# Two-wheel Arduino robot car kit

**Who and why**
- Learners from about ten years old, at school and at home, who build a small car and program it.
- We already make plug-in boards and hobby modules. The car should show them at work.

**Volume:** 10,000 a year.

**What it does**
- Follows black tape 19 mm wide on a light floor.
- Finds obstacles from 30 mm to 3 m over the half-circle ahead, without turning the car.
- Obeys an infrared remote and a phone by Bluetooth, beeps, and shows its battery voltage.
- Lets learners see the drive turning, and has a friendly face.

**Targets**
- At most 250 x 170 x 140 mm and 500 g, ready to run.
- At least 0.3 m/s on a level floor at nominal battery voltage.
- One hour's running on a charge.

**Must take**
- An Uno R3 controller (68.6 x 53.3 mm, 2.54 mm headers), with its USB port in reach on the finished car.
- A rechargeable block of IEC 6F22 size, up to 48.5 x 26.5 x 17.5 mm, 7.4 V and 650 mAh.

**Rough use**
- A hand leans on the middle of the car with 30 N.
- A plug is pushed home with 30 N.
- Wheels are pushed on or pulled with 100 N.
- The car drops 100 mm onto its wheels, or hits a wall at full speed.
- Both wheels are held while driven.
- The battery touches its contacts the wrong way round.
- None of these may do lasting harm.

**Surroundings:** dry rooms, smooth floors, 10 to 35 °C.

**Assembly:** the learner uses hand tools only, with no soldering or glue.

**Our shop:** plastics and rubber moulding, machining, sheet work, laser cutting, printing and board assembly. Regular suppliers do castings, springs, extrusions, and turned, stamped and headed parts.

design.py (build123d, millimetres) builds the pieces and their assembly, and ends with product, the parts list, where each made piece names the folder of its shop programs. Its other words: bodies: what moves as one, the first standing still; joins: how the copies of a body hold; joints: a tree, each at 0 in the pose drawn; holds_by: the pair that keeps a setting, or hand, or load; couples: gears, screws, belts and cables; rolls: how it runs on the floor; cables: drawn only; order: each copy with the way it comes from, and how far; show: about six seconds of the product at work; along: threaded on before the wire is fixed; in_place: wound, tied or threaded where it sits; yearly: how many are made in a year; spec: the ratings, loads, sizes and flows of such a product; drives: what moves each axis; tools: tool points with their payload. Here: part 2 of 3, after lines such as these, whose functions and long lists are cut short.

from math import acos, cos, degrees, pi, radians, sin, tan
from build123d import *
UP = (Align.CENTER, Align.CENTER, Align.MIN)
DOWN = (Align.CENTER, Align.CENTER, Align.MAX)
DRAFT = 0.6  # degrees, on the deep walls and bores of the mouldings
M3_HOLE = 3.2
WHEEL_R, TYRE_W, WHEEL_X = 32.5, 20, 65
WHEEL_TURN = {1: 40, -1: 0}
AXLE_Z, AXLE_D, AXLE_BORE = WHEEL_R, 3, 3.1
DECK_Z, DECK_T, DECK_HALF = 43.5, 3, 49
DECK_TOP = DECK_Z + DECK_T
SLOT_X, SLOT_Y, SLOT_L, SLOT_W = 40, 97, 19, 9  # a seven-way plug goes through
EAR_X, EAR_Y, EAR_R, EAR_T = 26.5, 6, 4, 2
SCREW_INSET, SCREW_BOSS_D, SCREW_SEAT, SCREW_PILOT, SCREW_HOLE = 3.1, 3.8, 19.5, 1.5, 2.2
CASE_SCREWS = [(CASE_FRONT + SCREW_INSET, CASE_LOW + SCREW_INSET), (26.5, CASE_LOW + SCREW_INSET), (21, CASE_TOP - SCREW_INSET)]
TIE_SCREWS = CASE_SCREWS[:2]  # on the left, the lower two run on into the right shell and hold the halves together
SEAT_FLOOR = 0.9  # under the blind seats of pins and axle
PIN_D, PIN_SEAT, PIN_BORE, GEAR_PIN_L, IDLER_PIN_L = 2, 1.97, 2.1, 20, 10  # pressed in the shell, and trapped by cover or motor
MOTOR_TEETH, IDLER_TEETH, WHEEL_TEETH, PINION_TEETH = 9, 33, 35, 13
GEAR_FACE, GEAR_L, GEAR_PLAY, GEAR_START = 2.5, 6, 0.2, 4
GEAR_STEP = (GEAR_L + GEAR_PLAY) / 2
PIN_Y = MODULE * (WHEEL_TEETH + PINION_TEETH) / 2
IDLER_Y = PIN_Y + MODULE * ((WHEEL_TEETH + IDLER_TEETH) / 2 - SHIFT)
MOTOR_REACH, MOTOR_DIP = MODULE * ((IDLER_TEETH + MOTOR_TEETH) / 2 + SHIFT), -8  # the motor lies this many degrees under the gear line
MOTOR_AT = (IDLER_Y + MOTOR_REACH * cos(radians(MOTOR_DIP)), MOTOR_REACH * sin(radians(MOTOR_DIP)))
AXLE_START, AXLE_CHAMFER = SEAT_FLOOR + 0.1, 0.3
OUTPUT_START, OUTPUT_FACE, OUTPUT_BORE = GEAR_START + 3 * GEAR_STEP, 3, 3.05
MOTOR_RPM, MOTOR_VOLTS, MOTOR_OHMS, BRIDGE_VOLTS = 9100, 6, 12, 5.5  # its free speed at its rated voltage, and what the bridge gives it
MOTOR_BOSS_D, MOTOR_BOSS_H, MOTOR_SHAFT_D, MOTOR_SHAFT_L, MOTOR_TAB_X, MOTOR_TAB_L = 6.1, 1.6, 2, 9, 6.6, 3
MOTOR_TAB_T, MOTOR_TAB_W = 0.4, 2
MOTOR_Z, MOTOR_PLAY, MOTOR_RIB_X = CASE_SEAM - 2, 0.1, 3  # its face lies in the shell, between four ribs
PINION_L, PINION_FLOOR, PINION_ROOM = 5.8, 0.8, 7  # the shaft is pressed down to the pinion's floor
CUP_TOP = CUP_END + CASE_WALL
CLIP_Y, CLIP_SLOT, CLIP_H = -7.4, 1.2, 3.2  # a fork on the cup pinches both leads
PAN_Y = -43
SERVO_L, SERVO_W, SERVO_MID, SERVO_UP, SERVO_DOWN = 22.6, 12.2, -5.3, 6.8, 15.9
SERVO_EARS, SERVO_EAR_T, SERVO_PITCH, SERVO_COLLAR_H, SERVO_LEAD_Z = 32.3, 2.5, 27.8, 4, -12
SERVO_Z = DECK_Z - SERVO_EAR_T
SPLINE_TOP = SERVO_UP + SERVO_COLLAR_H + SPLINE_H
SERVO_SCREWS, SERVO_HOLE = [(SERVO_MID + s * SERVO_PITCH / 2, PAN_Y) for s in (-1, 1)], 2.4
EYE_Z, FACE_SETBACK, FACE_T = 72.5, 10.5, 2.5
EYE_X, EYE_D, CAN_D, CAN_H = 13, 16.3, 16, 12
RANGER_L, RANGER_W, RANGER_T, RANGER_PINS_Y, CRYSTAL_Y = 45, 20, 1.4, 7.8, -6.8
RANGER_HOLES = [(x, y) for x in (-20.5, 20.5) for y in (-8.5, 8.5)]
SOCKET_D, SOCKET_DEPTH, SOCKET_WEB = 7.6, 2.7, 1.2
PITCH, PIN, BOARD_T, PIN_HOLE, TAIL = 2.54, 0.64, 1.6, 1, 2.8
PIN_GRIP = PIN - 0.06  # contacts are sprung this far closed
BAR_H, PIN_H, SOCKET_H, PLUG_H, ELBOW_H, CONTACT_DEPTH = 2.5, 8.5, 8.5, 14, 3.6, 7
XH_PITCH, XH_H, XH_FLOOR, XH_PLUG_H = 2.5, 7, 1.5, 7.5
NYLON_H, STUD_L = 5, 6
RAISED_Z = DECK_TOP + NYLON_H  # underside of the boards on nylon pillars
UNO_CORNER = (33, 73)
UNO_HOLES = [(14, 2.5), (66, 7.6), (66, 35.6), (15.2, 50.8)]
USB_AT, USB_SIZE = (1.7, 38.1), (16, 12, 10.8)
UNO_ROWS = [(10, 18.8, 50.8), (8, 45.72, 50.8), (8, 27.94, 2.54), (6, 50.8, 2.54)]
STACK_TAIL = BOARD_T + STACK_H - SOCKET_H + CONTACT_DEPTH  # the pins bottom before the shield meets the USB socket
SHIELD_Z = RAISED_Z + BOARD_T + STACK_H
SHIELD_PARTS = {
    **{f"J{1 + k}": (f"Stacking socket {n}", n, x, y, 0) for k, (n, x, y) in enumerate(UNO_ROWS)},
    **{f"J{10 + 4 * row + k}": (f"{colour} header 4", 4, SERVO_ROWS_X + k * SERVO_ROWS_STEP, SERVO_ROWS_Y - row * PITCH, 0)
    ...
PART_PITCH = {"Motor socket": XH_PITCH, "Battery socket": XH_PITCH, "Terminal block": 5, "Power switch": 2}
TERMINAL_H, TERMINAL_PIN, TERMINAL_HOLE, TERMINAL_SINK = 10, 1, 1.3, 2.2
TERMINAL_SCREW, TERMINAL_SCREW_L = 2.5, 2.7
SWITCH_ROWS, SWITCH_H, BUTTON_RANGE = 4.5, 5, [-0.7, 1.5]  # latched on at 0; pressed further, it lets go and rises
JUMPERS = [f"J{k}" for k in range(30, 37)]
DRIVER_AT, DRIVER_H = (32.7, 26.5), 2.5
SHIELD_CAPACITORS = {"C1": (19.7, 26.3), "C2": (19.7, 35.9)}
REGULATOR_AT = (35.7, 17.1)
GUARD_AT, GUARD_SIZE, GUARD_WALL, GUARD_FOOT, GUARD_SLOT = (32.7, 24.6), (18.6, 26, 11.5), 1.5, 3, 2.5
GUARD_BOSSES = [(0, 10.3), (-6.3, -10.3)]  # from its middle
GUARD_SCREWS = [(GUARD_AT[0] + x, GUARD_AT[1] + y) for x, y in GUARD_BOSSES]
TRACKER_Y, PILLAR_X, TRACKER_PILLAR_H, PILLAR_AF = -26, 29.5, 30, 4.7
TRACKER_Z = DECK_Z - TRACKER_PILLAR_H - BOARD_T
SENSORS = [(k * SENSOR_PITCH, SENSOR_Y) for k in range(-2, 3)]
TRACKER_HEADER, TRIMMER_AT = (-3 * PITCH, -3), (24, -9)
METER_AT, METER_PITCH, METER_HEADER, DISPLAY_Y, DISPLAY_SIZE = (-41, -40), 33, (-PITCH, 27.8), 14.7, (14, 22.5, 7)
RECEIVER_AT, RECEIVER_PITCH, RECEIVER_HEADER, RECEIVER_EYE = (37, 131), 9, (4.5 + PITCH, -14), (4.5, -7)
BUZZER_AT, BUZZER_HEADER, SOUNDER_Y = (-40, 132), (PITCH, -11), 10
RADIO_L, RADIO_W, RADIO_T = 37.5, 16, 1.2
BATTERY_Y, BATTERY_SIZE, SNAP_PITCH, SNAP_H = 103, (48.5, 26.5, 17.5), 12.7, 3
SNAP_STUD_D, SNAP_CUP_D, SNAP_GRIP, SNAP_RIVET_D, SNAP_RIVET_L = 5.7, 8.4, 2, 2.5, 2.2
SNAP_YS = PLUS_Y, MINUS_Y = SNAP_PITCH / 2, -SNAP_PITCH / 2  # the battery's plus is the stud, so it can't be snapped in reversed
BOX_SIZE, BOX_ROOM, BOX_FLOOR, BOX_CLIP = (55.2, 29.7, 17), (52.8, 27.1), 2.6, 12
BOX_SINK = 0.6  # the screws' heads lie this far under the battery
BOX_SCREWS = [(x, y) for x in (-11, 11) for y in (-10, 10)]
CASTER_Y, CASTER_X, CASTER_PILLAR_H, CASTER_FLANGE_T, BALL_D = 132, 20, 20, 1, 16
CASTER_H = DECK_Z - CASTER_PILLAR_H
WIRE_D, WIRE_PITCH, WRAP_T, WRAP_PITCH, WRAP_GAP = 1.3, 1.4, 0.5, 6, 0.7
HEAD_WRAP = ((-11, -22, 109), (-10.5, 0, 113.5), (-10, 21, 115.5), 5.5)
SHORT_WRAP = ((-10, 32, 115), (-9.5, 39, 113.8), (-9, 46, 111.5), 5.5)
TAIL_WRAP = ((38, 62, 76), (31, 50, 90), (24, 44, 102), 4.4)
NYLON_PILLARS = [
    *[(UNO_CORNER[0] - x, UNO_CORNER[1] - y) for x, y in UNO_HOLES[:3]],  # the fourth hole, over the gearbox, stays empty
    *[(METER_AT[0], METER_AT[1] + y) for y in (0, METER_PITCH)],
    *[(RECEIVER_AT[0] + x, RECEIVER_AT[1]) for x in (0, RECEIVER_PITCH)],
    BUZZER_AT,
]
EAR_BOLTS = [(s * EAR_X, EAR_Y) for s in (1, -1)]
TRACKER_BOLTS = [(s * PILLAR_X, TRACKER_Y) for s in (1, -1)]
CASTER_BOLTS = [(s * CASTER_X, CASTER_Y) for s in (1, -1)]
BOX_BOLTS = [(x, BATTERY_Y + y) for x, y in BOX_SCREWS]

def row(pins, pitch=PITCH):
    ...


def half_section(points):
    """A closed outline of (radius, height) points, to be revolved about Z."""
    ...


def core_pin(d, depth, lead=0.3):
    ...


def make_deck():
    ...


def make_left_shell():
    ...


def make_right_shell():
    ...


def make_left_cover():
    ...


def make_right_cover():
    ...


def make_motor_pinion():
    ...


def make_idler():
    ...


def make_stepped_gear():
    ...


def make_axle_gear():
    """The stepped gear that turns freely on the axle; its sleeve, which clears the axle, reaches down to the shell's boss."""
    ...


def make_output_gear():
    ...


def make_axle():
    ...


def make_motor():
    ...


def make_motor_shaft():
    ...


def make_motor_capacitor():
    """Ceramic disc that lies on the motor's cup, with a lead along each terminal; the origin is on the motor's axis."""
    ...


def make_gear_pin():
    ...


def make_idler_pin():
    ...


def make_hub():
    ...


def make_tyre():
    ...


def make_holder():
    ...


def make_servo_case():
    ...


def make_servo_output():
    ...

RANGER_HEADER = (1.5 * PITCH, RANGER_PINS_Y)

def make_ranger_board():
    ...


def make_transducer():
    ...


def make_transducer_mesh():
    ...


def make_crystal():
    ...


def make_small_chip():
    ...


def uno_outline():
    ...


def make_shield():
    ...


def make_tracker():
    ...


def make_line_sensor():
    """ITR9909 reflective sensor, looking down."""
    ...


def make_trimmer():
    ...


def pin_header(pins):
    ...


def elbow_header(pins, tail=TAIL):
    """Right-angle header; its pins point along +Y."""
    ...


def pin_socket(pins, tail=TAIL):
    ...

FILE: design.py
def wire_plug(pins):
    """Female jumper housing; its mouths lie on z = 0."""
    with BuildPart() as plug:
        with Locations(((pins - 1) * PITCH / 2, 0)):
            Box(pins * PITCH - 0.04, PITCH - 0.04, PLUG_H, align=UP)
        with Locations(*row(pins)):
            Box(PIN_GRIP, PIN_GRIP, CONTACT_DEPTH, align=UP, mode=Mode.SUBTRACT)
        with Locations(*[(x, y, PLUG_H) for x, y in row(pins)]):
            Box(1.7, 1.7, PLUG_H - PIN_H + BAR_H, align=DOWN, mode=Mode.SUBTRACT)
        with Locations(*[(x, PITCH / 2, 4.5) for x, _ in row(pins)]):
            Box(1.4, 0.6, 2, mode=Mode.SUBTRACT)  # latch windows
        with Locations(*[(x + PITCH / 2, s * PITCH / 2) for x, _ in row(pins - 1) for s in (-1, 1)]):
            Box(0.2, 0.4, PLUG_H, align=UP, mode=Mode.SUBTRACT)  # seams between the wires' housings
    return plug.part


def make_jumper_cap():
    with BuildPart() as cap:
        with Locations((PITCH / 2, 0)):
            Box(2 * PITCH - 0.1, PITCH - 0.1, PIN_H - BAR_H, align=UP)
        with Locations(*row(2)):
            Box(PIN_GRIP, PIN_GRIP, PIN_H - BAR_H, align=UP, mode=Mode.SUBTRACT)
        with Locations((PITCH / 2, 0, PIN_H - BAR_H)):
            Box(PITCH + 1.4, 1.4, 0.8, align=DOWN, mode=Mode.SUBTRACT)  # open over its contact
    return cap.part


def xh_plug_outline(play, z):
    with BuildSketch(Plane.XY.offset(z)) as outline:
        with Locations((XH_PITCH / 2, 0)):
            Rectangle(5.7 + play, 4.1 + play)
            with Locations((0, -2.45)):
                Rectangle(3.6 + play, 0.9 + play)  # key
    return outline.sketch


def make_xh_socket():
    with BuildPart() as socket:
        with Locations((XH_PITCH / 2, 0)):
            Box(7.4, 5.8, XH_H, align=UP)
        extrude(xh_plug_outline(0.1, XH_FLOOR), XH_H, mode=Mode.SUBTRACT)
        with Locations(*[(x, y, -TAIL) for x, y in row(2, XH_PITCH)]):
            Box(PIN, PIN, TAIL + XH_H - 1, align=UP)
    return socket.part


def make_xh_plug():
    with BuildPart() as plug:
        extrude(xh_plug_outline(0, 0), XH_PLUG_H)
        with Locations((XH_PITCH / 2, 0, XH_PLUG_H)):
            Box(7.2, 4.1, 0.8, align=DOWN)
        with Locations(*row(2, XH_PITCH)):
            Box(PIN_GRIP, PIN_GRIP, 5, align=UP, mode=Mode.SUBTRACT)
        with Locations(*[(x, y, XH_PLUG_H) for x, y in row(2, XH_PITCH)]):
            Box(1.8, 2.4, 1, align=DOWN, mode=Mode.SUBTRACT)
    return plug.part


def make_terminal_block():
    pitch = PART_PITCH["Terminal block"]
    with BuildPart() as block:
        with BuildSketch(Plane.YZ.offset(-pitch / 2)):
            Polygon((-3.8, 0), (3.8, 0), (3.8, 6.5), (2.6, TERMINAL_H), (-2.4, TERMINAL_H), (-3.8, 6.5), align=None)
        extrude(amount=2 * pitch)
        with Locations(*row(2, pitch)):
            Cylinder(TERMINAL_PIN / 2, TAIL, align=DOWN)
            with Locations((0, 0, TERMINAL_H)):
                CounterBoreHole(TERMINAL_SCREW / 2, 1.9, TERMINAL_SINK, TERMINAL_SINK + TERMINAL_SCREW_L + 1)
            with Locations((0, 2, 3.3)):
                Box(3, 4, 3.6, mode=Mode.SUBTRACT)
    return block.part


def make_terminal_screw():
    with BuildPart() as head:
        Cylinder(1.8, 1.6, align=UP)
        fillet(head.edges().group_by(Axis.Z)[-1], 0.4)
        Cylinder(TERMINAL_SCREW / 2, TERMINAL_SCREW_L, align=DOWN)
        with Locations((0, 0, 1.6)):
            Box(3.6, 0.6, 0.7, align=DOWN, mode=Mode.SUBTRACT)
            Box(0.6, 2.2, 0.7, align=DOWN, mode=Mode.SUBTRACT)
    return head.part


def make_power_switch():
    pitch = PART_PITCH["Power switch"]
    with BuildPart() as switch:
        with Locations((pitch, SWITCH_ROWS / 2)):
            Box(5.8, 5.8, SWITCH_H, align=UP)
            with Locations((0, 0, SWITCH_H)):
                Box(3.1, 2.1, 3.8, align=DOWN, mode=Mode.SUBTRACT)
            with GridLocations(pitch, SWITCH_ROWS, 3, 2):
                Box(0.6, 0.4, TAIL, align=DOWN)
    return switch.part


def make_power_button():
    with BuildPart() as button:
        with Locations((PART_PITCH["Power switch"], SWITCH_ROWS / 2, SWITCH_H - BUTTON_RANGE[0])):
            Box(5.4, 5.4, 1.6, align=UP)
            Box(3, 2, 4.3, align=UP)
            Box(3, 2, 3.8, align=DOWN)
    return button.part


def make_driver_chip():
    """SO-20 wide package."""
    with BuildPart() as chip:
        Box(12.8, 7.5, DRIVER_H, align=UP)
        with GridLocations(1.27, 1, 10, 1):
            Box(0.4, 10.3, 0.8, align=UP)
    return chip.part


def make_heat_sink():
    with BuildPart() as sink:
        Box(12.4, 6.4, 1, align=UP)
        with GridLocations(1.95, 1, 7, 1):
            Box(0.7, 6.4, 4, align=UP)
    return sink.part


def make_regulator():
    """SOT-223 package; its tab faces -X."""
    with BuildPart() as chip:
        Box(3.5, 6.5, 1.6, align=UP)
        with Locations((-2.2, 0)):
            Box(2.6, 3, 0.3, align=UP)
        with Locations((2.2, 0)):
            with GridLocations(1, 2.3, 1, 3):
                Box(2.6, 0.7, 0.3, align=UP)
    return chip.part


def make_guard():
    """It stands on the shield by its corners and screw bosses; air enters between them and leaves by the roof."""
    length, width, height = GUARD_SIZE
    inside, corner = height - GUARD_WALL, 2.5
    with BuildPart() as guard:
        with BuildSketch():
            RectangleRounded(length, width, corner)
        extrude(amount=height, taper=DRAFT)
        with BuildSketch():
            RectangleRounded(length - 2 * GUARD_WALL, width - 2 * GUARD_WALL, corner - GUARD_WALL)
        extrude(amount=inside, taper=DRAFT, mode=Mode.SUBTRACT)
        Box(length - 2 * GUARD_FOOT, 2 * width, GUARD_SLOT, align=UP, mode=Mode.SUBTRACT)
        Box(2 * length, width - 2 * GUARD_FOOT, GUARD_SLOT, align=UP, mode=Mode.SUBTRACT)
        with Locations(*GUARD_BOSSES):
            Cone(2.1, 2.2, inside, align=UP)
        with Locations(*[Location((x, y, 0), (180, 0, 0)) for x, y in GUARD_BOSSES]):
            add(core_pin(SCREW_PILOT, 7, 0.2), mode=Mode.SUBTRACT)
        with BuildSketch(Plane.XY.offset(inside)):
            with GridLocations(7.6, 4.4, 2, 4):
                SlotOverall(6, GUARD_SLOT)
        extrude(amount=GUARD_WALL, mode=Mode.SUBTRACT)
    return guard.part


def make_controller_board():
    with BuildPart() as board:
        with BuildSketch():
            add(uno_outline())
            with Locations(*UNO_HOLES):
                Circle(M3_HOLE / 2, mode=Mode.SUBTRACT)
            with Locations(*[(x + dx, y) for pins, x, y in UNO_ROWS for dx, _ in row(pins)]):
                Circle(PIN_HOLE / 2, mode=Mode.SUBTRACT)
        extrude(amount=BOARD_T)
    return board.part


def make_usb_socket():
    """USB type B; its mouth faces -X."""
    length, width, height = USB_SIZE
    with BuildPart() as socket:
        Box(*USB_SIZE, align=UP)
        with BuildSketch(Plane.YZ.offset(-length / 2)):
            with Locations((0, height / 2)):
                Rectangle(8.5, 7.8)
                Rectangle(5.6, 3.2, mode=Mode.SUBTRACT)
        extrude(amount=8.5, mode=Mode.SUBTRACT)
        with Locations(*[(length / 2 - 2, s * width / 2, height / 2) for s in (-1, 1)]):  # the rear flap is folded round the sides and staked
            Box(1.6, 0.6, 1.6, mode=Mode.SUBTRACT)
            with Locations((-2, 0, 0)):
                Box(0.3, 0.6, height, mode=Mode.SUBTRACT)
    return socket.part


def make_power_jack():
    """5.5 x 2.1 barrel jack; its mouth faces -X."""
    with BuildPart() as jack:
        Box(12.6, 9, 5.8, align=UP)
        with Locations((-4.6, 0)):
            Box(3.4, 9, 10, align=UP)
        with Locations(Location((0, 0, 5.8), (0, 90, 0))):
            Cylinder(4, 12.6)
        with BuildSketch(Plane.YZ.offset(-6.3)):
            with Locations((0, 5.8)):
                Circle(3)
                Circle(1, mode=Mode.SUBTRACT)
        extrude(amount=9, mode=Mode.SUBTRACT)
    return jack.part


def make_processor():
    """DIP-28 in its socket."""
    with BuildPart() as chip:
        Box(35.6, 10, 3.5, align=UP)
        Box(34.6, 7, 7.3, align=UP)
        with GridLocations(PITCH, 1, 14, 1):
            Box(1.2, 8, 5.8, align=UP)
    return chip.part


def make_programming_header():
    with BuildPart() as header:
        Box(2 * PITCH, 3 * PITCH, BAR_H, align=UP)
        with GridLocations(PITCH, PITCH, 2, 3):
            Box(PIN, PIN, PIN_H, align=UP)
    return header.part


def capacitor_can(height):
    with BuildPart() as capacitor:
        Box(6.4, 6.4, 1, align=UP)
        chamfer(capacitor.edges().filter_by(Axis.Z).group_by(Axis.Y)[0], 1.2)
        Cylinder(3.1, height, align=UP)
        fillet(capacitor.edges().group_by(Axis.Z)[-1], 0.4)
    return capacitor.part


def make_reset_switch():
    with BuildPart() as switch:
        Box(6, 6, 2.4, align=UP)
    return switch.part


def make_reset_button():
    with BuildPart() as button:
        Cylinder(1.7, 1.4, align=UP)
    return button.part


def module_board(outline, pillars, pins):
    with BuildPart() as board:
        with BuildSketch():
            add(outline)
            with Locations(*pillars):
                Circle(M3_HOLE / 2, mode=Mode.SUBTRACT)
            with Locations(*pins):
                Circle(PIN_HOLE / 2, mode=Mode.SUBTRACT)
        extrude(amount=BOARD_T)
    return board.part


def make_meter_board():
    with BuildSketch() as outline:
        with Locations((0, METER_PITCH / 2)):
            Rectangle(5.4, METER_PITCH + 5.4)
            Rectangle(DISPLAY_SIZE[0], METER_PITCH - 6.4)
    return module_board(outline.sketch, [(0, 0), (0, METER_PITCH)], [(METER_HEADER[0] + x, METER_HEADER[1]) for x, _ in row(3)])


def make_meter_display():
    with BuildPart() as display:
        Box(*DISPLAY_SIZE, align=UP)
        Box(DISPLAY_SIZE[0] - 4, DISPLAY_SIZE[1], 0.8, align=UP, mode=Mode.SUBTRACT)
        Box(DISPLAY_SIZE[0], DISPLAY_SIZE[1] - 4, 0.8, align=UP, mode=Mode.SUBTRACT)
    return display.part


def make_meter_face():
    """The dark face with the windows of three seven-segment digits."""
    with BuildPart() as face:
        with BuildSketch():
            Rectangle(DISPLAY_SIZE[0] - 0.4, DISPLAY_SIZE[1] - 0.4)
            with GridLocations(1, 7.4, 1, 3):
                with GridLocations(4.2, 1, 3, 1):
                    Rectangle(0.8, 3, mode=Mode.SUBTRACT)
                with GridLocations(4.2, 4.2, 2, 2):
                    Rectangle(3.2, 0.8, mode=Mode.SUBTRACT)
        extrude(amount=0.2)
    return face.part


def make_receiver_board():
    with BuildSketch() as outline:
        with Locations((RECEIVER_PITCH / 2, -6.5)):
            RectangleRounded(15, 19, 1)
    return module_board(outline.sketch, [(0, 0), (RECEIVER_PITCH, 0)], [(RECEIVER_HEADER[0] - x, RECEIVER_HEADER[1]) for x, _ in row(3)])


def make_receiver_eye():
    """VS1838B in its steel screen, looking to the rear."""
    with BuildPart() as eye:
        with Locations((0, 0, 3.6)):
            Box(6.4, 3.4, 7.4, align=UP)
        with Locations((0, 1.2, 8)):
            Sphere(2.2)
        with GridLocations(PITCH, 1, 3, 1):
            Box(0.5, 0.4, 3.6, align=UP)
    return eye.part


def make_buzzer_board():
    with BuildSketch() as outline:
        with Locations((0, 2)):
            RectangleRounded(13, 31, 1.5)
    return module_board(outline.sketch, [(0, 0)], [(BUZZER_HEADER[0] - x, BUZZER_HEADER[1]) for x, _ in row(3)])


def make_sounder():
    with BuildPart() as sounder:
        Cylinder(5.8, 8.5, align=UP)
        fillet(sounder.edges().group_by(Axis.Z)[-1], 0.4)
        with Locations((0, 0, 8.5)):
            Hole(1.1, 2)
    return sounder.part


def make_radio_board():
    """Bluetooth module; its origin is pin 1 on the component side."""
    with BuildPart() as board:
        with BuildSketch():
            with Locations((2.5 * PITCH, 1.5 - RADIO_L / 2)):
                Rectangle(RADIO_W, RADIO_L)
            with Locations(*row(6)):
                Circle(PIN_HOLE / 2, mode=Mode.SUBTRACT)
        extrude(amount=-RADIO_T)
        with Locations((2.5 * PITCH, 15 - RADIO_L)):
            Box(13, 27, 0.8, align=UP)  # the radio's own small board
    return board.part


def make_radio_chip():
    with BuildPart() as chip:
        Box(5.5, 5.5, 0.9, align=UP)
    return chip.part


# ---------------------------------------------------------------- battery and caster


def make_battery_box():
    length, width, height = BOX_SIZE
    with BuildPart() as box:
        with BuildSketch():
            RectangleRounded(length, width, 1.5)
        extrude(amount=height)
        with Locations((0, 0, BOX_FLOOR)):
            Box(*BOX_ROOM, height, align=UP, mode=Mode.SUBTRACT)
            Box(length - 2 * BOX_CLIP, width, height, align=UP, mode=Mode.SUBTRACT)
            with Locations(*BOX_SCREWS):
                CounterSinkHole(M3_HOLE / 2, 2.85 + BOX_SINK, BOX_FLOOR, 90)
        with BuildSketch(Plane.YZ):
            with Locations(*[(y, BOX_FLOOR + BATTERY_SIZE[2] / 2) for y in SNAP_YS]):
                Circle(SNAP_RIVET_D / 2)
        extrude(amount=length, mode=Mode.SUBTRACT)
    return box.part


def make_battery():
    length, width, height = BATTERY_SIZE
    with BuildPart() as battery:
        with BuildSketch(Plane.YZ):
            RectangleRounded(width, height, 2.5)
        extrude(amount=SNAP_H - length)
        with Locations(*[Location((0, y, 0), (0, 90, 0)) for y in SNAP_YS]):
            Hole(SNAP_RIVET_D / 2, SNAP_RIVET_L)
    return battery.part


def snap_stud():
    """The smaller snap of IEC 6F22, on its rivet."""
    with BuildPart() as stud:
        Cylinder(SNAP_STUD_D / 2, SNAP_H, align=UP)
        fillet(stud.edges().group_by(Axis.Z)[-1], 0.5)
        with Locations((0, 0, SNAP_H)):
            Hole(1.5, SNAP_H - 0.5)
        Cylinder(SNAP_RIVET_D / 2, SNAP_RIVET_L, align=DOWN)
    return stud.part


def snap_cup():
    """The larger snap of IEC 6F22; its six sprung leaves grip the stud."""
    with BuildPart() as cup:
        Cylinder(SNAP_CUP_D / 2, SNAP_H, align=UP)
        with Locations((0, 0, SNAP_H)):
            Hole(SNAP_STUD_D / 2 - 0.03, SNAP_GRIP)
            with PolarLocations(SNAP_CUP_D / 2, 6):
                Box(SNAP_CUP_D / 2, 0.4, SNAP_GRIP / 2, align=DOWN, mode=Mode.SUBTRACT)
        Cylinder(SNAP_RIVET_D / 2, SNAP_RIVET_L, align=DOWN)
    return cup.part


def make_caster_cup():
    """Pressed cup and flange; the origin is on the flange's top, and the cup is filled by the bed of small balls."""
    centre = BALL_D / 2 - CASTER_H
    with BuildPart() as cup:
        with BuildSketch():
            Circle(16)
            SlotCenterToCenter(2 * CASTER_X, 9)
            with GridLocations(2 * CASTER_X, 1, 2, 1):
                Circle(M3_HOLE / 2, mode=Mode.SUBTRACT)
        extrude(amount=-CASTER_FLANGE_T)
        revolve(half_section([(0, 0), (13, 0), (12.5, centre + 2), (8.5, centre - 3.5), (0, centre - 3.5)]))
        with Locations((0, 0, centre)):
            Sphere(BALL_D / 2 + 0.05, mode=Mode.SUBTRACT)
    return cup.part


def make_caster_ball():
    with BuildPart() as ball:
        Sphere(BALL_D / 2)
    return ball.part


# ---------------------------------------------------------------- fasteners


def cap_screw():
    """ISO 4762 M3 x 10."""
    with BuildPart() as screw:
        Cylinder(2.75, 3, align=UP)
        chamfer(screw.edges().group_by(Axis.Z)[-1], 0.3)
        Cylinder(1.5, 10, align=DOWN)
        with BuildSketch(Plane.XY.offset(3)):
            RegularPolygon(1.25, 6, major_radius=False)
        extrude(amount=-1.8, mode=Mode.SUBTRACT)
    return screw.part


def cross_screw(d, length, head_d, head_h, point=0.0, sunk=False):
    """Cross-recessed pan or countersunk screw; a tapping screw has a point."""
    top = 0 if sunk else head_h
    head = [(head_d / 2, 0), (d / 2, (d - head_d) / 2)] if sunk else [(head_d / 3, top), (head_d / 2, top * 0.6), (head_d / 2, 0), (d / 2, 0)]
    tip = [(d / 2, point - length), (0.2, -length)] if point else [(d / 2, -length)]
    with BuildPart() as screw:
        revolve(half_section([(0, top), *head, *tip, (0, -length)]))
        with Locations((0, 0, top)):
            for angle in (0, 90):
                Box(head_d * 0.55, d * 0.22, head_h * 0.55, rotation=(0, 0, angle), align=DOWN, mode=Mode.SUBTRACT)
    return screw.part


def hex_nut(d, flats, height):
    with BuildPart() as nut:
        with BuildSketch():
            RegularPolygon(flats / 2, 6, major_radius=False)
            Circle(d / 2, mode=Mode.SUBTRACT)
        extrude(amount=height)
        edge = height / 8
        revolve(half_section([(0, 0), (flats / 2, 0), (flats * 0.6, edge), (flats * 0.6, height - edge), (flats / 2, height), (0, height)]), mode=Mode.INTERSECT)
    return nut.part


def pillar(flats, height, depth, stud=0):
    """M3 hexagon pillar on z = 0, tapped from the top, with a stud below or tapped through."""
    with BuildPart() as post:
        with BuildSketch():
            RegularPolygon(flats / 2, 6, major_radius=False)
        extrude(amount=height)
        if stud:
            Cylinder(1.5, stud, align=DOWN)
        with Locations((0, 0, height)):
            Hole(1.5, depth)
    return post.part


# ---------------------------------------------------------------- spiral wrap


def wrap_arc(wrap):
    """Place, radius and angle of the arc that a wrap follows."""
    a, b, c = map(Vector, wrap[:3])
    arc = Edge.make_three_point_arc(a, b, c)
    plane = Plane(arc.arc_center, x_dir=a - arc.arc_center, z_dir=(b - a).cross(c - b))
    return plane.location, arc.radius, degrees(arc.length / arc.radius)


def spiral_wrap(wrap):
    _, radius, angle = wrap_arc(wrap)
    length, band = radians(angle) * radius, WRAP_PITCH - WRAP_GAP
    steps = round((length - band) / WRAP_PITCH * 10)
    with BuildPart() as spiral:
        for k in range(steps + 1):
            along = band / 2 + (length - band) * k / steps
            spot = Rot(0, 0, degrees(along / radius)) * Pos(radius, 0, 0) * Rot(0, 360 * along / WRAP_PITCH, 0)
            with BuildSketch(Plane(spot)):
                with Locations(((wrap[3] + WRAP_T) / 2, 0)):
                    Rectangle(WRAP_T, band)
        loft()
    return spiral.part


# ---------------------------------------------------------------- places

SIDES = {1: "left", -1: "right"}
FLIP = Rot(180, 0, 0)
AXLE_PLACE = Pos(0, 0, AXLE_Z) * Plane.YZ.location
FACE_PLACE = Pos(0, PAN_Y - FACE_SETBACK, EYE_Z) * Plane.XZ.location
RANGER_BACK = FACE_PLACE * Pos(0, 0, -RANGER_T) * Rot(0, 180, 0)
SERVO_PLACE = Pos(0, PAN_Y, SERVO_Z)
UNO_PLACE = Pos(*UNO_CORNER, RAISED_Z) * Rot(0, 0, 180)
SHIELD_PLACE = Pos(*UNO_CORNER, SHIELD_Z) * Rot(0, 0, 180)
TRACKER_PLACE = Pos(0, TRACKER_Y, TRACKER_Z)
METER_PLACE, RECEIVER_PLACE, BUZZER_PLACE = (Pos(*at, RAISED_Z) for at in (METER_AT, RECEIVER_AT, BUZZER_AT))
BOX_PLACE = Pos(0, BATTERY_Y, DECK_TOP)
BOX_END = BOX_PLACE * Pos(BOX_ROOM[0] / 2, 0, BOX_FLOOR + BATTERY_SIZE[2] / 2)
BATTERY_PLACE = BOX_END * Pos(SNAP_GRIP - 2 * SNAP_H, 0, 0)


def seat(side, x, at=(0, 0), turn=0.0):
    """On a shaft of the gearbox, x from the middle, with Z pointing outward."""
    return AXLE_PLACE * Pos(*at, side * x) * Rot(0, 0, turn) * Rot(0 if side > 0 else 180, 0, 0)


def on_cup(side):
    """On the end of a motor's cup, with Y up and Z pointing outward."""
    return seat(side, CUP_TOP, MOTOR_AT, 0 if side > 0 else 180)


def meshed(turn, teeth, other_teeth, toward):
    """The angle at which a second gear, lying toward this direction, has a gap for the first one's tooth."""
    return toward + 180 + 180 / other_teeth - (turn - toward) * teeth / other_teeth


THIRD_TURN = meshed(0, WHEEL_TEETH, PINION_TEETH, 0)
SECOND_TURN = meshed(THIRD_TURN, WHEEL_TEETH, PINION_TEETH, 180)
FIRST_TURN = meshed(SECOND_TURN, WHEEL_TEETH, PINION_TEETH, 0)
IDLER_TURN = meshed(FIRST_TURN, WHEEL_TEETH, IDLER_TEETH, 0)
MOTOR_TURN = meshed(IDLER_TURN, IDLER_TEETH, MOTOR_TEETH, MOTOR_DIP)


def on(board, x, y, angle=0):
    return board * Pos(x, y, BOARD_T) * Rot(0, 0, angle)


def on_shield(ref):
    return on(SHIELD_PLACE, *SHIELD_PARTS[ref][2:])


def shield_places(piece):
    return [on_shield(ref) for ref, part in SHIELD_PARTS.items() if part[0] == piece]


def shield_copy(ref):
    piece = SHIELD_PARTS[ref][0]
    return f"{piece}-{[r for r, part in SHIELD_PARTS.items() if part[0] == piece].index(ref) + 1}"


ON_PINS = Pos(0, 0, BAR_H)
ON_ELBOW = Pos(0, BAR_H, ELBOW_H) * Rot(-90, 0, 0)
RANGER_PINS = RANGER_BACK * Pos(-RANGER_HEADER[0], RANGER_HEADER[1], 0)
TRACKER_PINS = on(TRACKER_PLACE, *TRACKER_HEADER)
METER_PINS = on(METER_PLACE, *METER_HEADER)
RECEIVER_PINS = on(RECEIVER_PLACE, *RECEIVER_HEADER, 180)
BUZZER_PINS = on(BUZZER_PLACE, *BUZZER_HEADER, 180)
RADIO_PLACE = on_shield("J42") * Pos(0, 0, SOCKET_H) * Rot(-90, 0, 0) * Pos(0, -BAR_H, -ELBOW_H)
PLUGS_3 = {
    "servo": on_shield("J11") * ON_PINS * Rot(0, 0, -90),
    "meter at shield": on_shield("J29") * ON_PINS,
    "receiver at shield": on_shield("J26") * ON_PINS,
    "buzzer at shield": on_shield("J27") * ON_PINS,
    "meter": METER_PINS * ON_PINS,
    "receiver": RECEIVER_PINS * ON_ELBOW,
    "buzzer": BUZZER_PINS * ON_ELBOW,
}
PLUGS_4 = {"ranger at shield": on_shield("J25") * ON_PINS, "ranger": RANGER_PINS * ON_ELBOW}
PLUGS_7 = {"tracker at shield": on_shield("J22") * ON_PINS, "tracker": TRACKER_PINS * ON_ELBOW}
XH_SOCKETS = {"left": "J47", "right": "J45", "battery": "J48"}
XH_PLUGS = {name: on_shield(ref) * Pos(0, 0, XH_FLOOR) for name, ref in XH_SOCKETS.items()}

if __name__ == "__main__":
    hub, tyre, axle, motor, shaft = make_hub(), make_tyre(), make_axle(), make_motor(), make_motor_shaft()
    pinion, idler, stepped, axle_gear, output = make_motor_pinion(), make_idler(), make_stepped_gear(), make_axle_gear(), make_output_gear()
    gear_pin, idler_pin, motor_capacitor, terminal_screw = make_gear_pin(), make_idler_pin(), make_motor_capacitor(), make_terminal_screw()
    headers = {pins: pin_header(pins) for pins in (2, 3, 4, 8)}
    stacking = {pins: pin_socket(pins, STACK_TAIL) for pins in (6, 8, 10)}
    sockets = {pins: pin_socket(pins) for pins in (4, 6, 8, 10)}
    plugs = {pins: wire_plug(pins) for pins in (3, 4, 7)}
    xh_socket, xh_plug, jumper, chip, crystal = make_xh_socket(), make_xh_plug(), make_jumper_cap(), make_small_chip(), make_crystal()
    sensor, can, mesh, radio_chip = make_line_sensor(), make_transducer(), make_transducer_mesh(), make_radio_chip()
    capacitor, tall_capacitor = capacitor_can(5.4), capacitor_can(7.7)
    stud, cup = snap_stud(), snap_cup()
    screw, nut, nylon_screw = cap_screw(), hex_nut(3, 5.5, 2.4), cross_screw(3, 5, 5.6, 2.4)
    case_screw, tie_screw, servo_screw = cross_screw(2, 12, 3.8, 1.6, 1.6), cross_screw(2, 25, 3.8, 1.6, 1.6), cross_screw(2.2, 8, 4.2, 1.8, 1.8)
    box_screw, ranger_screw, ranger_nut = cross_screw(3, 10, 5.7, 1.7, sunk=True), cross_screw(1.5, 8, 2.8, 1), hex_nut(1.5, 3, 1.2)
    guard_screw = cross_screw(2, 8, 3.8, 1.6, 1.6)
    nylon_pillar = pillar(5.5, NYLON_H, NYLON_H - 0.8, STUD_L)
    tracker_pillar = pillar(PILLAR_AF, TRACKER_PILLAR_H, 9, STUD_L)
    caster_pillar = pillar(PILLAR_AF, CASTER_PILLAR_H, CASTER_PILLAR_H)
    assembly = Compound(children=[
        Pos(0, 0, DECK_Z) * make_deck(),  # Deck-1
        AXLE_PLACE * make_left_shell(),  # Left shell-1
        AXLE_PLACE * make_right_shell(),  # Right shell-1
        AXLE_PLACE * make_left_cover(),  # Left cover-1
        AXLE_PLACE * make_right_cover(),  # Right cover-1
        *[seat(s, SEAT_FLOOR, (PIN_Y, 0)) * gear_pin for s in SIDES],  # Gear pin
        *[seat(s, SEAT_FLOOR, (IDLER_Y, 0)) * idler_pin for s in SIDES],  # Idler pin
        *[seat(s, MOTOR_Z, MOTOR_AT) * FLIP * motor for s in SIDES],  # Motor
        *[seat(s, MOTOR_Z, MOTOR_AT) * FLIP * shaft for s in SIDES],  # Motor shaft
        *[on_cup(s) * motor_capacitor for s in SIDES],  # Motor capacitor
        *[seat(s, MOTOR_Z - MOTOR_SHAFT_L - PINION_FLOOR, MOTOR_AT, MOTOR_TURN) * pinion for s in SIDES],  # Motor pinion
        *[seat(s, GEAR_START, (IDLER_Y, 0), IDLER_TURN) * idler for s in SIDES],  # Idler
        *[seat(s, GEAR_START, (PIN_Y, 0), FIRST_TURN) * stepped for s in SIDES],  # Stepped gear
        *[seat(s, GEAR_START + GEAR_STEP, turn=SECOND_TURN) * axle_gear for s in SIDES],  # Axle gear
        *[seat(s, GEAR_START + 2 * GEAR_STEP, (PIN_Y, 0), THIRD_TURN) * stepped for s in SIDES],  # Stepped gear
        *[seat(s, OUTPUT_START) * output for s in SIDES],  # Output gear
        *[seat(s, AXLE_START) * axle for s in SIDES],  # Axle
        *[seat(1, SCREW_SEAT, at) * tie_screw for at in TIE_SCREWS],  # Tie screw
        *[seat(s, SCREW_SEAT, at) * case_screw for s in SIDES for at in CASE_SCREWS if s < 0 or at not in TIE_SCREWS],  # Case screw
        *[seat(s, WHEEL_X, turn=WHEEL_TURN[s]) * hub for s in SIDES],  # Hub
        *[seat(s, WHEEL_X) * tyre for s in SIDES],  # Tyre
        *[Pos(*at, DECK_Z - EAR_T) * FLIP * screw for at in EAR_BOLTS],  # Cap screw
        *[Pos(*at, DECK_TOP) * screw for at in TRACKER_BOLTS + CASTER_BOLTS],  # Cap screw

        *[Pos(*at, CASTER_H - CASTER_FLANGE_T) * FLIP * screw for at in CASTER_BOLTS],  # Cap screw
        *[Pos(*at, DECK_TOP) * nut for at in EAR_BOLTS],  # Nut
        *[Pos(*at, TRACKER_Z) * FLIP * nut for at in TRACKER_BOLTS],  # Nut
        *[Pos(*at, DECK_Z) * FLIP * nut for at in BOX_BOLTS],  # Nut
        *[Pos(*at, CASTER_H) * caster_pillar for at in CASTER_BOLTS],  # Caster pillar
        Pos(0, CASTER_Y, CASTER_H) * make_caster_cup(),  # Caster cup-1
        Pos(0, CASTER_Y, BALL_D / 2) * make_caster_ball(),  # Caster ball-1
        *[Pos(*at, DECK_TOP) * nylon_pillar for at in NYLON_PILLARS],  # Nylon pillar
        *[Pos(*at, DECK_Z) * FLIP * nut for at in NYLON_PILLARS],  # Nylon nut
        *[Pos(*at, RAISED_Z + BOARD_T) * nylon_screw for at in NYLON_PILLARS],  # Nylon screw
        BOX_PLACE * make_battery_box(),  # Battery box-1
        BOX_END * Pos(0, PLUS_Y, 0) * Rot(0, -90, 0) * cup,  # Plus contact-1
        BOX_END * Pos(0, MINUS_Y, 0) * Rot(0, -90, 0) * stud,  # Minus contact-1
        *[Pos(*at, DECK_TOP + BOX_FLOOR - BOX_SINK) * box_screw for at in BOX_BOLTS],  # Box screw
        BATTERY_PLACE * make_battery(),  # Battery-1
        BATTERY_PLACE * Pos(0, PLUS_Y, 0) * Rot(0, 90, 0) * stud,  # Plus terminal-1
        BATTERY_PLACE * Pos(0, MINUS_Y, 0) * Rot(0, 90, 0) * cup,  # Minus terminal-1
        UNO_PLACE * make_controller_board(),  # Controller board-1
        *[on(UNO_PLACE, x, y) * sockets[10] for pins, x, y in UNO_ROWS if pins == 10],  # Controller socket 10
        *[on(UNO_PLACE, x, y) * sockets[8] for pins, x, y in UNO_ROWS if pins == 8],  # Controller socket 8
        *[on(UNO_PLACE, x, y) * sockets[6] for pins, x, y in UNO_ROWS if pins == 6],  # Controller socket 6
        on(UNO_PLACE, *USB_AT) * make_usb_socket(),  # USB socket-1
        on(UNO_PLACE, 4.5, 7.6) * make_power_jack(),  # Power jack-1
        on(UNO_PLACE, 46.4, 16.4) * make_processor(),  # Processor-1
        *[on(UNO_PLACE, x, y) * chip for x, y in ((20, 35), (7.5, 18))],  # Controller chip
        *[on(UNO_PLACE, x, 9.5) * capacitor for x in (17.8, 25.2)],  # Controller capacitor
        on(UNO_PLACE, 18.8, 26) * crystal,  # Controller crystal-1
        on(UNO_PLACE, 64.9, 27.9) * make_programming_header(),  # Programming header-1
        on(UNO_PLACE, 6.3, 49.3) * make_reset_switch(),  # Reset base-1
        on(UNO_PLACE, 6.3, 49.3) * Pos(0, 0, 2.4) * make_reset_button(),  # Reset button-1
        SHIELD_PLACE * make_shield(),  # Shield-1
        *[at * stacking[10] for at in shield_places("Stacking socket 10")],  # Stacking socket 10
        *[at * stacking[8] for at in shield_places("Stacking socket 8")],  # Stacking socket 8
        *[at * stacking[6] for at in shield_places("Stacking socket 6")],  # Stacking socket 6
        *[at * headers[4] for at in shield_places("Blue header 4")],  # Blue header 4
        *[at * headers[4] for at in shield_places("Red header 4")],  # Red header 4
        *[at * headers[4] for at in shield_places("Black header 4")],  # Black header 4
        *[at * headers[8] for at in shield_places("Blue header 8")],  # Blue header 8
        *[at * headers[8] for at in shield_places("Red header 8")],  # Red header 8
        *[at * headers[8] for at in shield_places("Black header 8")],  # Black header 8
        *[at * headers[3] for at in shield_places("Black header 3")],  # Black header 3
        *[at * headers[2] for at in shield_places("Black header 2")],  # Black header 2
        *[at * headers[2] for at in shield_places("Yellow header 2")],  # Yellow header 2
        *[at * headers[2] for at in shield_places("Red header 2")],  # Red header 2
        on_shield("J42") * sockets[6],  # Serial socket 6-1
        on_shield("J43") * sockets[4],  # Serial socket 4-1
        *[at * xh_socket for at in shield_places("Motor socket")],  # Motor socket
        on_shield("J48") * xh_socket,  # Battery socket-1
        on_shield("J49") * make_terminal_block(),  # Terminal block-1
        *[on_shield("J49") * Pos(x, y, TERMINAL_H - TERMINAL_SINK) * terminal_screw for x, y in row(2, PART_PITCH["Terminal block"])],  # Terminal screw
        on_shield("SW1") * make_power_switch(),  # Power switch-1
        on_shield("SW1") * make_power_button(),  # Power button-1
        on(SHIELD_PLACE, *DRIVER_AT) * make_driver_chip(),  # Driver chip-1
        on(SHIELD_PLACE, *DRIVER_AT) * Pos(0, 0, DRIVER_H) * make_heat_sink(),  # Heat sink-1
        on(SHIELD_PLACE, *REGULATOR_AT) * make_regulator(),  # Regulator-1
        on(SHIELD_PLACE, *GUARD_AT) * make_guard(),  # Guard-1
        *[SHIELD_PLACE * Pos(*at, 0) * FLIP * guard_screw for at in GUARD_SCREWS],  # Guard screw
        *[on(SHIELD_PLACE, *at) * tall_capacitor for at in SHIELD_CAPACITORS.values()],  # Shield capacitor
        *[on_shield(ref) * ON_PINS * jumper for ref in JUMPERS],  # Jumper cap
        RADIO_PLACE * make_radio_board(),  # Bluetooth board-1
        RADIO_PLACE * elbow_header(6, RADIO_T + 0.4),  # Bluetooth header-1
        *[RADIO_PLACE * Pos(2.5 * PITCH, y, 0.8) * radio_chip for y in (-15, -23)],  # Bluetooth chip
        METER_PLACE * make_meter_board(),  # Voltmeter board-1
        on(METER_PLACE, 0, DISPLAY_Y) * make_meter_display(),  # Voltmeter display-1
        on(METER_PLACE, 0, DISPLAY_Y) * Pos(0, 0, DISPLAY_SIZE[2]) * make_meter_face(),  # Voltmeter face-1
        METER_PINS * headers[3],  # Voltmeter header-1
        RECEIVER_PLACE * make_receiver_board(),  # Receiver board-1
        on(RECEIVER_PLACE, *RECEIVER_EYE) * make_receiver_eye(),  # Receiver eye-1
        RECEIVER_PINS * elbow_header(3),  # Receiver header-1
        BUZZER_PLACE * make_buzzer_board(),  # Buzzer board-1
        on(BUZZER_PLACE, 0, SOUNDER_Y) * make_sounder(),  # Buzzer can-1
        BUZZER_PINS * elbow_header(3),  # Buzzer header-1
        *[Pos(*at, TRACKER_Z + BOARD_T) * tracker_pillar for at in TRACKER_BOLTS],  # Tracker pillar
        TRACKER_PLACE * make_tracker(),  # Tracker-1
        *[TRACKER_PLACE * Pos(*at, 0) * sensor for at in SENSORS],  # Line sensor
        on(TRACKER_PLACE, *TRIMMER_AT) * make_trimmer(),  # Trimmer-1
        TRACKER_PINS * elbow_header(7),  # Tracker header-1
        SERVO_PLACE * make_servo_case(),  # Servo case-1
        SERVO_PLACE * make_servo_output(),  # Servo output-1
        *[Pos(*at, DECK_TOP) * servo_screw for at in SERVO_SCREWS],  # Servo screw
        FACE_PLACE * make_holder(),  # Holder-1
        SERVO_PLACE * Pos(0, 0, SPLINE_TOP + SOCKET_WEB) * cross_screw(2, 4, 3.8, 1.6, 1.6),  # Holder screw-1
        FACE_PLACE * make_ranger_board(),  # Ranger board-1
        *[FACE_PLACE * Pos(s * EYE_X, 0, 0) * can for s in SIDES],  # Transducer
        *[FACE_PLACE * Pos(s * EYE_X, 0, CAN_H - 1) * mesh for s in SIDES],  # Transducer mesh
        FACE_PLACE * Pos(0, CRYSTAL_Y, 0) * crystal,  # Ranger crystal-1
        *[RANGER_BACK * Pos(x, -1, 0) * chip for x in (-14, 0, 14)],  # Ranger chip
        RANGER_PINS * elbow_header(4),  # Ranger header-1
        *[FACE_PLACE * Pos(*at, FACE_T) * ranger_screw for at in RANGER_HOLES],  # Ranger screw
        *[FACE_PLACE * Pos(*at, -RANGER_T) * FLIP * ranger_nut for at in RANGER_HOLES],  # Ranger nut
        *[at * plugs[3] for at in PLUGS_3.values()],  # Plug 3
        *[at * plugs[4] for at in PLUGS_4.values()],  # Plug 4
        *[at * plugs[7] for at in PLUGS_7.values()],  # Plug 7
        *[at * xh_plug for at in XH_PLUGS.values()],  # Power plug
        wrap_arc(HEAD_WRAP)[0] * spiral_wrap(HEAD_WRAP),  # Head wrap-1
        wrap_arc(SHORT_WRAP)[0] * spiral_wrap(SHORT_WRAP),  # Short wrap-1
        wrap_arc(TAIL_WRAP)[0] * spiral_wrap(TAIL_WRAP),  # Tail wrap-1
    ])


# ---------------------------------------------------------------- wires


def end(place, body="chassis", straight=0.0):
    """A wire's end on a terminal; it leaves along the place's Z, and runs straight so far inside its plug."""
    way = Plane(place).z_dir
    return [(body, place.position + way * run, way) for run in sorted({0.0, straight})]


def plug_end(plug, k, body="chassis"):
    return end(plug * Pos(k * PITCH, 0, PIN_H - BAR_H), body, PLUG_H - PIN_H + BAR_H)


def xh_end(name, k):
    return end(XH_PLUGS[name] * Pos(k * XH_PITCH, 0, XH_PLUG_H - 1))


def abreast(k, count, *stations):
    """Wire k of count that run side by side; a station is the middle point and the direction across them."""
    return [Vector(at) + Vector(across).normalized() * (k - (count - 1) / 2) * WIRE_PITCH for at, across in stations]


def wrapped(wrap, across, out):
    """Points of a wire inside a wrap, so many wire pitches from its middle."""
    place, radius, angle = wrap_arc(wrap)
    spots = [place * Rot(0, 0, angle * t) * Pos(radius + out * WIRE_PITCH, 0, across * WIRE_PITCH) for t in (0, 0.5, 1)]
    return [(spot.position, Plane(spot).y_dir) for spot in spots]


def wire(colour, start, stations, stop):
    """A station is a point, or a point and its direction; without one the wire runs on smoothly."""
    points = [start[-1][1], *[s[0] if isinstance(s, tuple) else s for s in stations], stop[-1][1]]
    ways = [s[1] if isinstance(s, tuple) else (points[k + 1] - points[k]).normalized() + (points[k + 2] - points[k + 1]).normalized() for k, s in enumerate(stations)]
    path = [*start, *[("chassis", at, way) for at, way in zip(points[1:], ways)], *[(body, at, -way) for body, at, way in stop[::-1]]]
    return {"d": WIRE_D, "finish": f"{colour} plastic", "through": [[body, list(at), list(way.normalized())] for body, at, way in path]}


X, Y, Z = (1, 0, 0), (0, 1, 0), (0, 0, 1)
RIGHT, FORWARD = (-1, 0, 0), (0, -1, 0)
RED, BLACK, BROWN, ORANGE, YELLOW = "#d8232f", "black", "#6b4033", "#f0661e", "#e6d41c"
GREEN, BLUE, PURPLE, GREY, WHITE = "#0e9c82", "#1560c8", "#7b3566", "grey", "white"


def motor_end(side, k):
    """Soldered to the inner face of a terminal, and bent toward the fork."""
    s = 2 * k - 1
    return end(on_cup(side) * Plane((s * (MOTOR_TAB_X - MOTOR_TAB_T / 2), 0, 1), z_dir=(-s, -0.6, 0)).location)


def motor_rise(side, k):
    """Down through the fork on the motor's cup, rearward, and up through the tail slot."""
    fork = (on_cup(side) * Pos(0, CLIP_Y, (1.5 - k) * WIRE_PITCH)).position
    return [
        (fork, -Vector(Z)),
        (fork + Vector(0, 8, -8), Vector(Y)),
        *abreast(k, 2, ((side * 40, 76, 23), (-side, 0, 0))),
        (Vector(side * (SLOT_X + 1.6 - WIRE_PITCH * k), SLOT_Y - 5.5, DECK_Z + 1), Vector(Z)),
    ]


WIRES = [
    *[wire(colour, plug_end(PLUGS_4["ranger"], 3 - k, "pan"),
           [*abreast(k, 4, ((-5, -44, 109), X)), *wrapped(HEAD_WRAP, k - 1.5, 0), *wrapped(SHORT_WRAP, k - 1.5, 0), *abreast(k, 4, ((-15, 54, 100), X))],
           plug_end(PLUGS_4["ranger at shield"], 3 - k)) for k, colour in enumerate((PURPLE, BLUE, GREEN, YELLOW))],
    *[wire(colour, end(SERVO_PLACE * Pos(SERVO_MID + SERVO_L / 2 - 1.5, (1 - k) * WIRE_PITCH, SERVO_LEAD_Z) * Rot(0, 90, 0)),
           [*abreast(k, 3, ((12, PAN_Y + 1, 33), FORWARD), ((20.5, -38, 44), (1, -1, 0)), ((16, -26, 53), (1, 0.3, 0)), ((5, -12, 62), X), ((-3, -15, 85), X), ((-9, -29, 102), X)),
            *wrapped(HEAD_WRAP, k - 1, -0.9), *abreast(k, 3, ((-8, 28, 108), X), ((-5, 28, 95), (1, -1, 0)))],
           plug_end(PLUGS_3["servo"], 2 - k)) for k, colour in enumerate((BROWN, RED, ORANGE))],
    *[wire(colour, plug_end(PLUGS_3["meter"], k),  # 200 long, to run with the head's wires through their wraps
           [*abreast(k, 3, ((-33, -17, 88), X), ((-19, -29, 103), (1, 0, -1))), *wrapped(HEAD_WRAP, k - 1, 0.9), *wrapped(SHORT_WRAP, k - 1, 0.9),
            *abreast(k, 3, ((0, 51, 106), (1, -1, 0)), ((14, 35, 96), FORWARD))],
           plug_end(PLUGS_3["meter at shield"], 2 - k)) for k, colour in enumerate((BLACK, RED, RED))],
    *[wire(colour, plug_end(PLUGS_7["tracker"], k),
           [*abreast(k, 7, ((1, 10, 15), X), ((9, 50, 8), (1, 0, -0.4)), ((6, 86, 6), (1, 0.4, -0.4)), ((-20, 98, 14), Y), ((-37, 98, 32), Y), ((2.2 - SLOT_X, 98, DECK_TOP), Y), ((-36, 96, 62), Y),
                    ((-27, 85, 82), (1, 1, 0)), ((-21.5, 74, 90), X))],
           plug_end(PLUGS_7["tracker at shield"], 6 - k)) for k, colour in enumerate((YELLOW, GREEN, BLUE, PURPLE, GREY, RED, BLACK))],
    *[wire(colour, plug_end(PLUGS_3["receiver"], k),
           [*abreast(k, 3, ((42, 82, 62), X)), *wrapped(TAIL_WRAP, k - 1, 0.5), *abreast(k, 3, ((12, 44, 108), Y), ((-10, 48, 98), (-1, 1, 0)))],
           plug_end(PLUGS_3["receiver at shield"], k)) for k, colour in enumerate((WHITE, GREY, BLACK))],
    *[wire(colour, plug_end(PLUGS_3["buzzer"], k),
           abreast(k, 3, ((-44, 92, 64), RIGHT), ((-37, 77, 87), RIGHT), ((-21, 61, 95), RIGHT)),
           plug_end(PLUGS_3["buzzer at shield"], k)) for k, colour in enumerate((BROWN, ORANGE, RED))],
    *[wire(colour, motor_end(1, k),
           [*motor_rise(1, k), *abreast(k, 2, ((42, 80, 59), RIGHT)), *wrapped(TAIL_WRAP, 0.5 - k, -0.5), *abreast(k, 2, ((16.5, 41, 105.8), Y), ((10.5, 42.5, 99), Y), ((16, 45, 88), Y))],
           xh_end("left", k)) for k, colour in enumerate((RED, BLACK))],
    *[wire(colour, motor_end(-1, k),
           [*motor_rise(-1, k), *abreast(k, 2, ((-43, 90, 72), (1, 0, -1)), ((-22, 86, 92), (0, 0, -1)), ((10, 66, 92), (0, 1, -1)))],
           xh_end("right", k)) for k, colour in enumerate((RED, BLACK))],
    *[wire(colour, end(BOX_END * Pos(SNAP_RIVET_L, SNAP_YS[k], 0) * Rot(0, 90, 0)),
           [(Vector(35 + 1.5 * k, BATTERY_Y + SNAP_YS[k] - 7, 61 - 1.5 * k), Vector(0, -1, 0.6)), *abreast(k, 2, ((30, 82, 76), RIGHT), ((24, 74, 84), (0, -1, 1)))],
           xh_end("battery", k)) for k, colour in enumerate((RED, BLACK))],
]


# ---------------------------------------------------------------- product


def copies(piece, *numbers):
    return [f"{piece}-{k}" for k in numbers]


def every(piece, count):
    return copies(piece, *range(1, count + 1))


def made(folder, material, finish):
    return {"folder": folder, "material": material, "finish": finish}


def bought(name, material, finish, grams, **more):
    return {"bought": name, "material": material, "finish": finish, "grams": grams, **more}


def thread(male, d, pitch, start, stop, x=0):
    return {"male": male, "d": d, "pitch": pitch, "from": [x, 0, start], "to": [x, 0, stop]}


def put(names, way=None, travel=20):
    return {"put": names, "from": way, "travel": travel} if way else {"put": names}


def hinge(name, at, axis, **more):
    return {"name": name, "type": "hinge", "on": "chassis", "moves": name, "at": at, "axis": axis, **more}


ABOVE, BELOW, AHEAD, BEHIND = [0, 0, 1], [0, 0, -1], [0, -1, 0], [0, 1, 0]
DARK, STEEL = "black plastic", "zinc steel"
WHEEL_STALL, SERVO_STALL = 0.1, 0.15  # N m; a wheel has 1.83 mN m at 5.5 V, times 76, through five greased meshes of 95 %
MOTOR = f"small brushed DC motor 130, {MOTOR_VOLTS} V, {MOTOR_RPM} rpm, {MOTOR_VOLTS / MOTOR_OHMS} A and 2 mN m at stall"
SERVO = "hobby servo SG90 micro 9 g, plastic gears, 5 V, 0.15 N m"
UNO = "controller module Uno R3, ATmega328P, 7 to 12 V"
RANGER = "ultrasonic ranger module HC-SR04, 5 V 15 mA"
METER = "three-digit LED voltmeter module, 4.5 to 30 V 20 mA"
RECEIVER = "infrared receiver module VS1838B, 5 V 1 mA"
BUZZER = "active buzzer module, 5 V 30 mA"
RADIO = "Bluetooth serial module HC-02, 5 V 30 mA"
BATTERY = "lithium-ion battery, 9 V block, 7.4 V 650 mAh, with built-in protection and USB charger"
BOX = "clip holder for a 9 V block battery, with snaps and leads"
CASTER = "ball caster, 16 mm steel ball, two-hole flange"
SWITCH = "latching push switch 5.8 x 5.8, two poles, 30 V 0.1 A"
TERMINAL = "screw terminal block, 2 poles, 5 mm pitch, 10 A"
POLES = ("Plus", "Minus")
HEADER_COLOURS = {"Blue": "#1f56b4 plastic", "Red": "#d01f2e plastic", "Black": DARK, "Yellow": "#eed21a plastic"}

CONTROLLER = ["Controller board-1", "Controller socket 10-1", *every("Controller socket 8", 2), "Controller socket 6-1", "USB socket-1", "Power jack-1", "Processor-1",
              *every("Controller chip", 2), *every("Controller capacitor", 2), "Controller crystal-1", "Programming header-1", "Reset base-1", "Reset button-1"]
RANGER_COPIES = ["Ranger board-1", *every("Transducer", 2), *every("Transducer mesh", 2), "Ranger crystal-1", *every("Ranger chip", 3), "Ranger header-1"]
SHIELD_COPIES = [shield_copy(ref) for ref in SHIELD_PARTS]
TRACKER_COPIES = [*every("Line sensor", len(SENSORS)), "Trimmer-1", "Tracker header-1"]
TRAIN = {  # body: copies, where its shaft lies, and its turns for one of the body before it
    side: {
        f"{name} wheel": ([f"Output gear-{n}", f"Axle-{n}", f"Hub-{n}", f"Tyre-{n}"], (0, 0), None),
        f"{name} third gear": ([f"Stepped gear-{n + 2}"], (PIN_Y, 0), -WHEEL_TEETH / PINION_TEETH),
        f"{name} second gear": ([f"Axle gear-{n}"], (0, 0), -WHEEL_TEETH / PINION_TEETH),
        f"{name} first gear": ([f"Stepped gear-{n}"], (PIN_Y, 0), -WHEEL_TEETH / PINION_TEETH),
        f"{name} idler": ([f"Idler-{n}"], (IDLER_Y, 0), -WHEEL_TEETH / IDLER_TEETH),
        f"{name} rotor": ([f"Motor pinion-{n}", f"Motor shaft-{n}"], MOTOR_AT, -IDLER_TEETH / MOTOR_TEETH),
    }
    for n, (side, name) in enumerate(SIDES.items(), 1)
}


def gearbox_side(n, side):
    """Each half is built with its shell lying on its back, and closed before the two are joined."""
    out, name = [side, 0, 0], SIDES[side].capitalize()
    return {"group": f"{name} half", "steps": [
        put([f"{name} shell-1"]),
        put([f"Gear pin-{n}", f"Idler pin-{n}"], out),
        put([f"Stepped gear-{n}"], out, 25),
        put([f"Idler-{n}"], out),
        put([f"Axle gear-{n}"], out, 25),
        put([f"Stepped gear-{n + 2}"], out),
        {"group": f"{name} axle", "steps": [put([f"Axle-{n}"]), put([f"Output gear-{n}"], [-side, 0, 0], 25)]},
        put([f"@{name} axle"], out, 25),
        {"group": f"{name} motor", "steps": [put([f"Motor-{n}", f"Motor shaft-{n}"]), put([f"Motor pinion-{n}"], [-side, 0, 0], 10)]},
        put([f"@{name} motor"], out),
        put([f"{name} cover-1"], out, 60),
        put(["Case screw-1"] if side > 0 else copies("Case screw", 2, 3, 4), out, 30),
        put([f"Motor capacitor-{n}"], out, 10),  # soldered to the terminals together with the two leads, which are then pressed into the fork
    ]}


product = {
    "name": "Two-wheel Arduino robot car",
    "yearly": 10000,
    "pieces": {
        "Deck": made("deck", "acrylic", DARK),
        "Left shell": made("left_shell", "ABS", DARK),
        "Right shell": made("right_shell", "ABS", DARK),
        "Left cover": made("left_cover", "ABS", DARK),
        "Right cover": made("right_cover", "ABS", DARK),
        "Motor pinion": made("motor_pinion", "acetal (POM)", "white plastic"),
        "Idler": made("idler", "acetal (POM)", "white plastic"),
        "Stepped gear": made("stepped_gear", "acetal (POM)", "white plastic"),
        "Axle gear": made("axle_gear", "acetal (POM)", "white plastic"),
        "Output gear": made("output_gear", "acetal (POM)", "white plastic"),
        "Axle": made("axle", "bolt steel 23MnB4", "nickel"),
        "Hub": made("hub", "ABS", "#f5143c plastic"),
        "Tyre": made("tyre", "rubber NR", "#2e2e30 rubber"),
        "Holder": made("holder", "ABS", DARK),
        "Shield": made("shield", "FR4", DARK),
        "Tracker": made("tracker", "FR4", DARK),
        "Guard": made("guard", "PA6", DARK),
        "Gear pin": {"bought": f"ISO2338 {PIN_D}x{GEAR_PIN_L}"},
        "Idler pin": {"bought": f"ISO2338 {PIN_D}x{IDLER_PIN_L}"},
        "Case screw": {"bought": "TAPPING 2x12"},
        "Tie screw": {"bought": "TAPPING 2x25"},
        "Servo screw": {"bought": "TAPPING 2.2x8"},
        "Holder screw": {"bought": "TAPPING 2x4"},
        "Guard screw": {"bought": "TAPPING 2x8"},
        "Cap screw": {"bought": "ISO4762 M3x10", "finish": STEEL},
        "Nut": {"bought": "ISO4032 M3"},
        "Box screw": bought("countersunk cross-head screw M3 x 10", "steel", STEEL, 0.55, threads=[thread(True, 3, 0.5, -1.4, -10)]),
        "Ranger screw": bought("cross-head screw M1.5 x 8", "steel", STEEL, 0.14, threads=[thread(True, 1.5, 0.35, 0, -8)]),
        "Ranger nut": bought("hexagon nut M1.5", "steel", STEEL, 0.06, threads=[thread(False, 1.5, 0.35, 0, 1.2)]),
        "Nylon screw": bought("nylon cross-head screw M3 x 5", "PA6", "white plastic", 0.1, threads=[thread(True, 3, 0.5, 0, -5)]),
        "Nylon nut": bought("nylon hexagon nut M3", "PA6", "white plastic", 0.05, threads=[thread(False, 3, 0.5, 0, 2.4)]),
        "Nylon pillar": bought("nylon male-female hexagon standoff M3 x 5 + 6", "PA6", "white plastic", 0.16,
                               threads=[thread(True, 3, 0.5, 0, -STUD_L), thread(False, 3, 0.5, NYLON_H, 0.8)]),
        "Tracker pillar": bought("male-female hexagon standoff M3 x 30 + 6, brass", "brass", "brass", 4.7,
                                 threads=[thread(True, 3, 0.5, 0, -STUD_L), thread(False, 3, 0.5, TRACKER_PILLAR_H, TRACKER_PILLAR_H - 9)]),
        "Caster pillar": bought("hexagon standoff M3 x 20, female-female, brass", "brass", "brass", 2.2, threads=[thread(False, 3, 0.5, 0, CASTER_PILLAR_H)]),
        "Caster cup": bought(CASTER, "steel", STEEL, 20),
        "Caster ball": bought(CASTER, "steel", "chrome", 16.8),
        "Motor": bought(MOTOR, "steel", STEEL, 16.6),
        "Motor shaft": bought(MOTOR, "steel", "steel", 0.27),
        "Motor capacitor": bought("ceramic disc capacitor 100 nF 50 V", "ceramic", "#c8823c plastic", 0.15),
        "Servo case": bought(SERVO, "PC", "#1a2fc0 plastic", 8.8),
        "Servo output": bought(SERVO, "acetal (POM)", "white plastic", 0.2),
        "Battery box": bought(BOX, "ABS", DARK, 6.5),
        **{f"{pole} contact": bought(BOX, "steel", "nickel", 0.5) for pole in POLES},
        "Battery": bought(BATTERY, "ABS", "#8fdc32 plastic", 28),
        **{f"{pole} terminal": bought(BATTERY, "steel", "nickel", 0.5) for pole in POLES},
        "Controller board": bought(UNO, "FR4", "#12509c plastic", 11),
        **{f"Controller socket {pins}": bought(UNO, "PA6", DARK, 0.08 * pins) for pins in (6, 8, 10)},
        "USB socket": bought(UNO, "steel", "nickel", 3.5),
        "Power jack": bought(UNO, "PA6", DARK, 1.4),
        "Processor": bought(UNO, "bakelite", DARK, 3.6),
        "Controller chip": bought(UNO, "bakelite", DARK, 0.15),
        "Controller capacitor": bought(UNO, "aluminium", "aluminium", 0.3),
        "Controller crystal": bought(UNO, "steel", "nickel", 0.5),
        "Programming header": bought(UNO, "PA6", DARK, 0.35),
        "Reset base": bought(UNO, "steel", "nickel", 0.2),
        "Reset button": bought(UNO, "PA6", HEADER_COLOURS["Red"], 0.02),
        **{f"Stacking socket {pins}": bought(f"stacking pin socket 1x{pins}, 2.54 mm pitch", "PA6", DARK, 0.1 * pins) for pins in (6, 8, 10)},
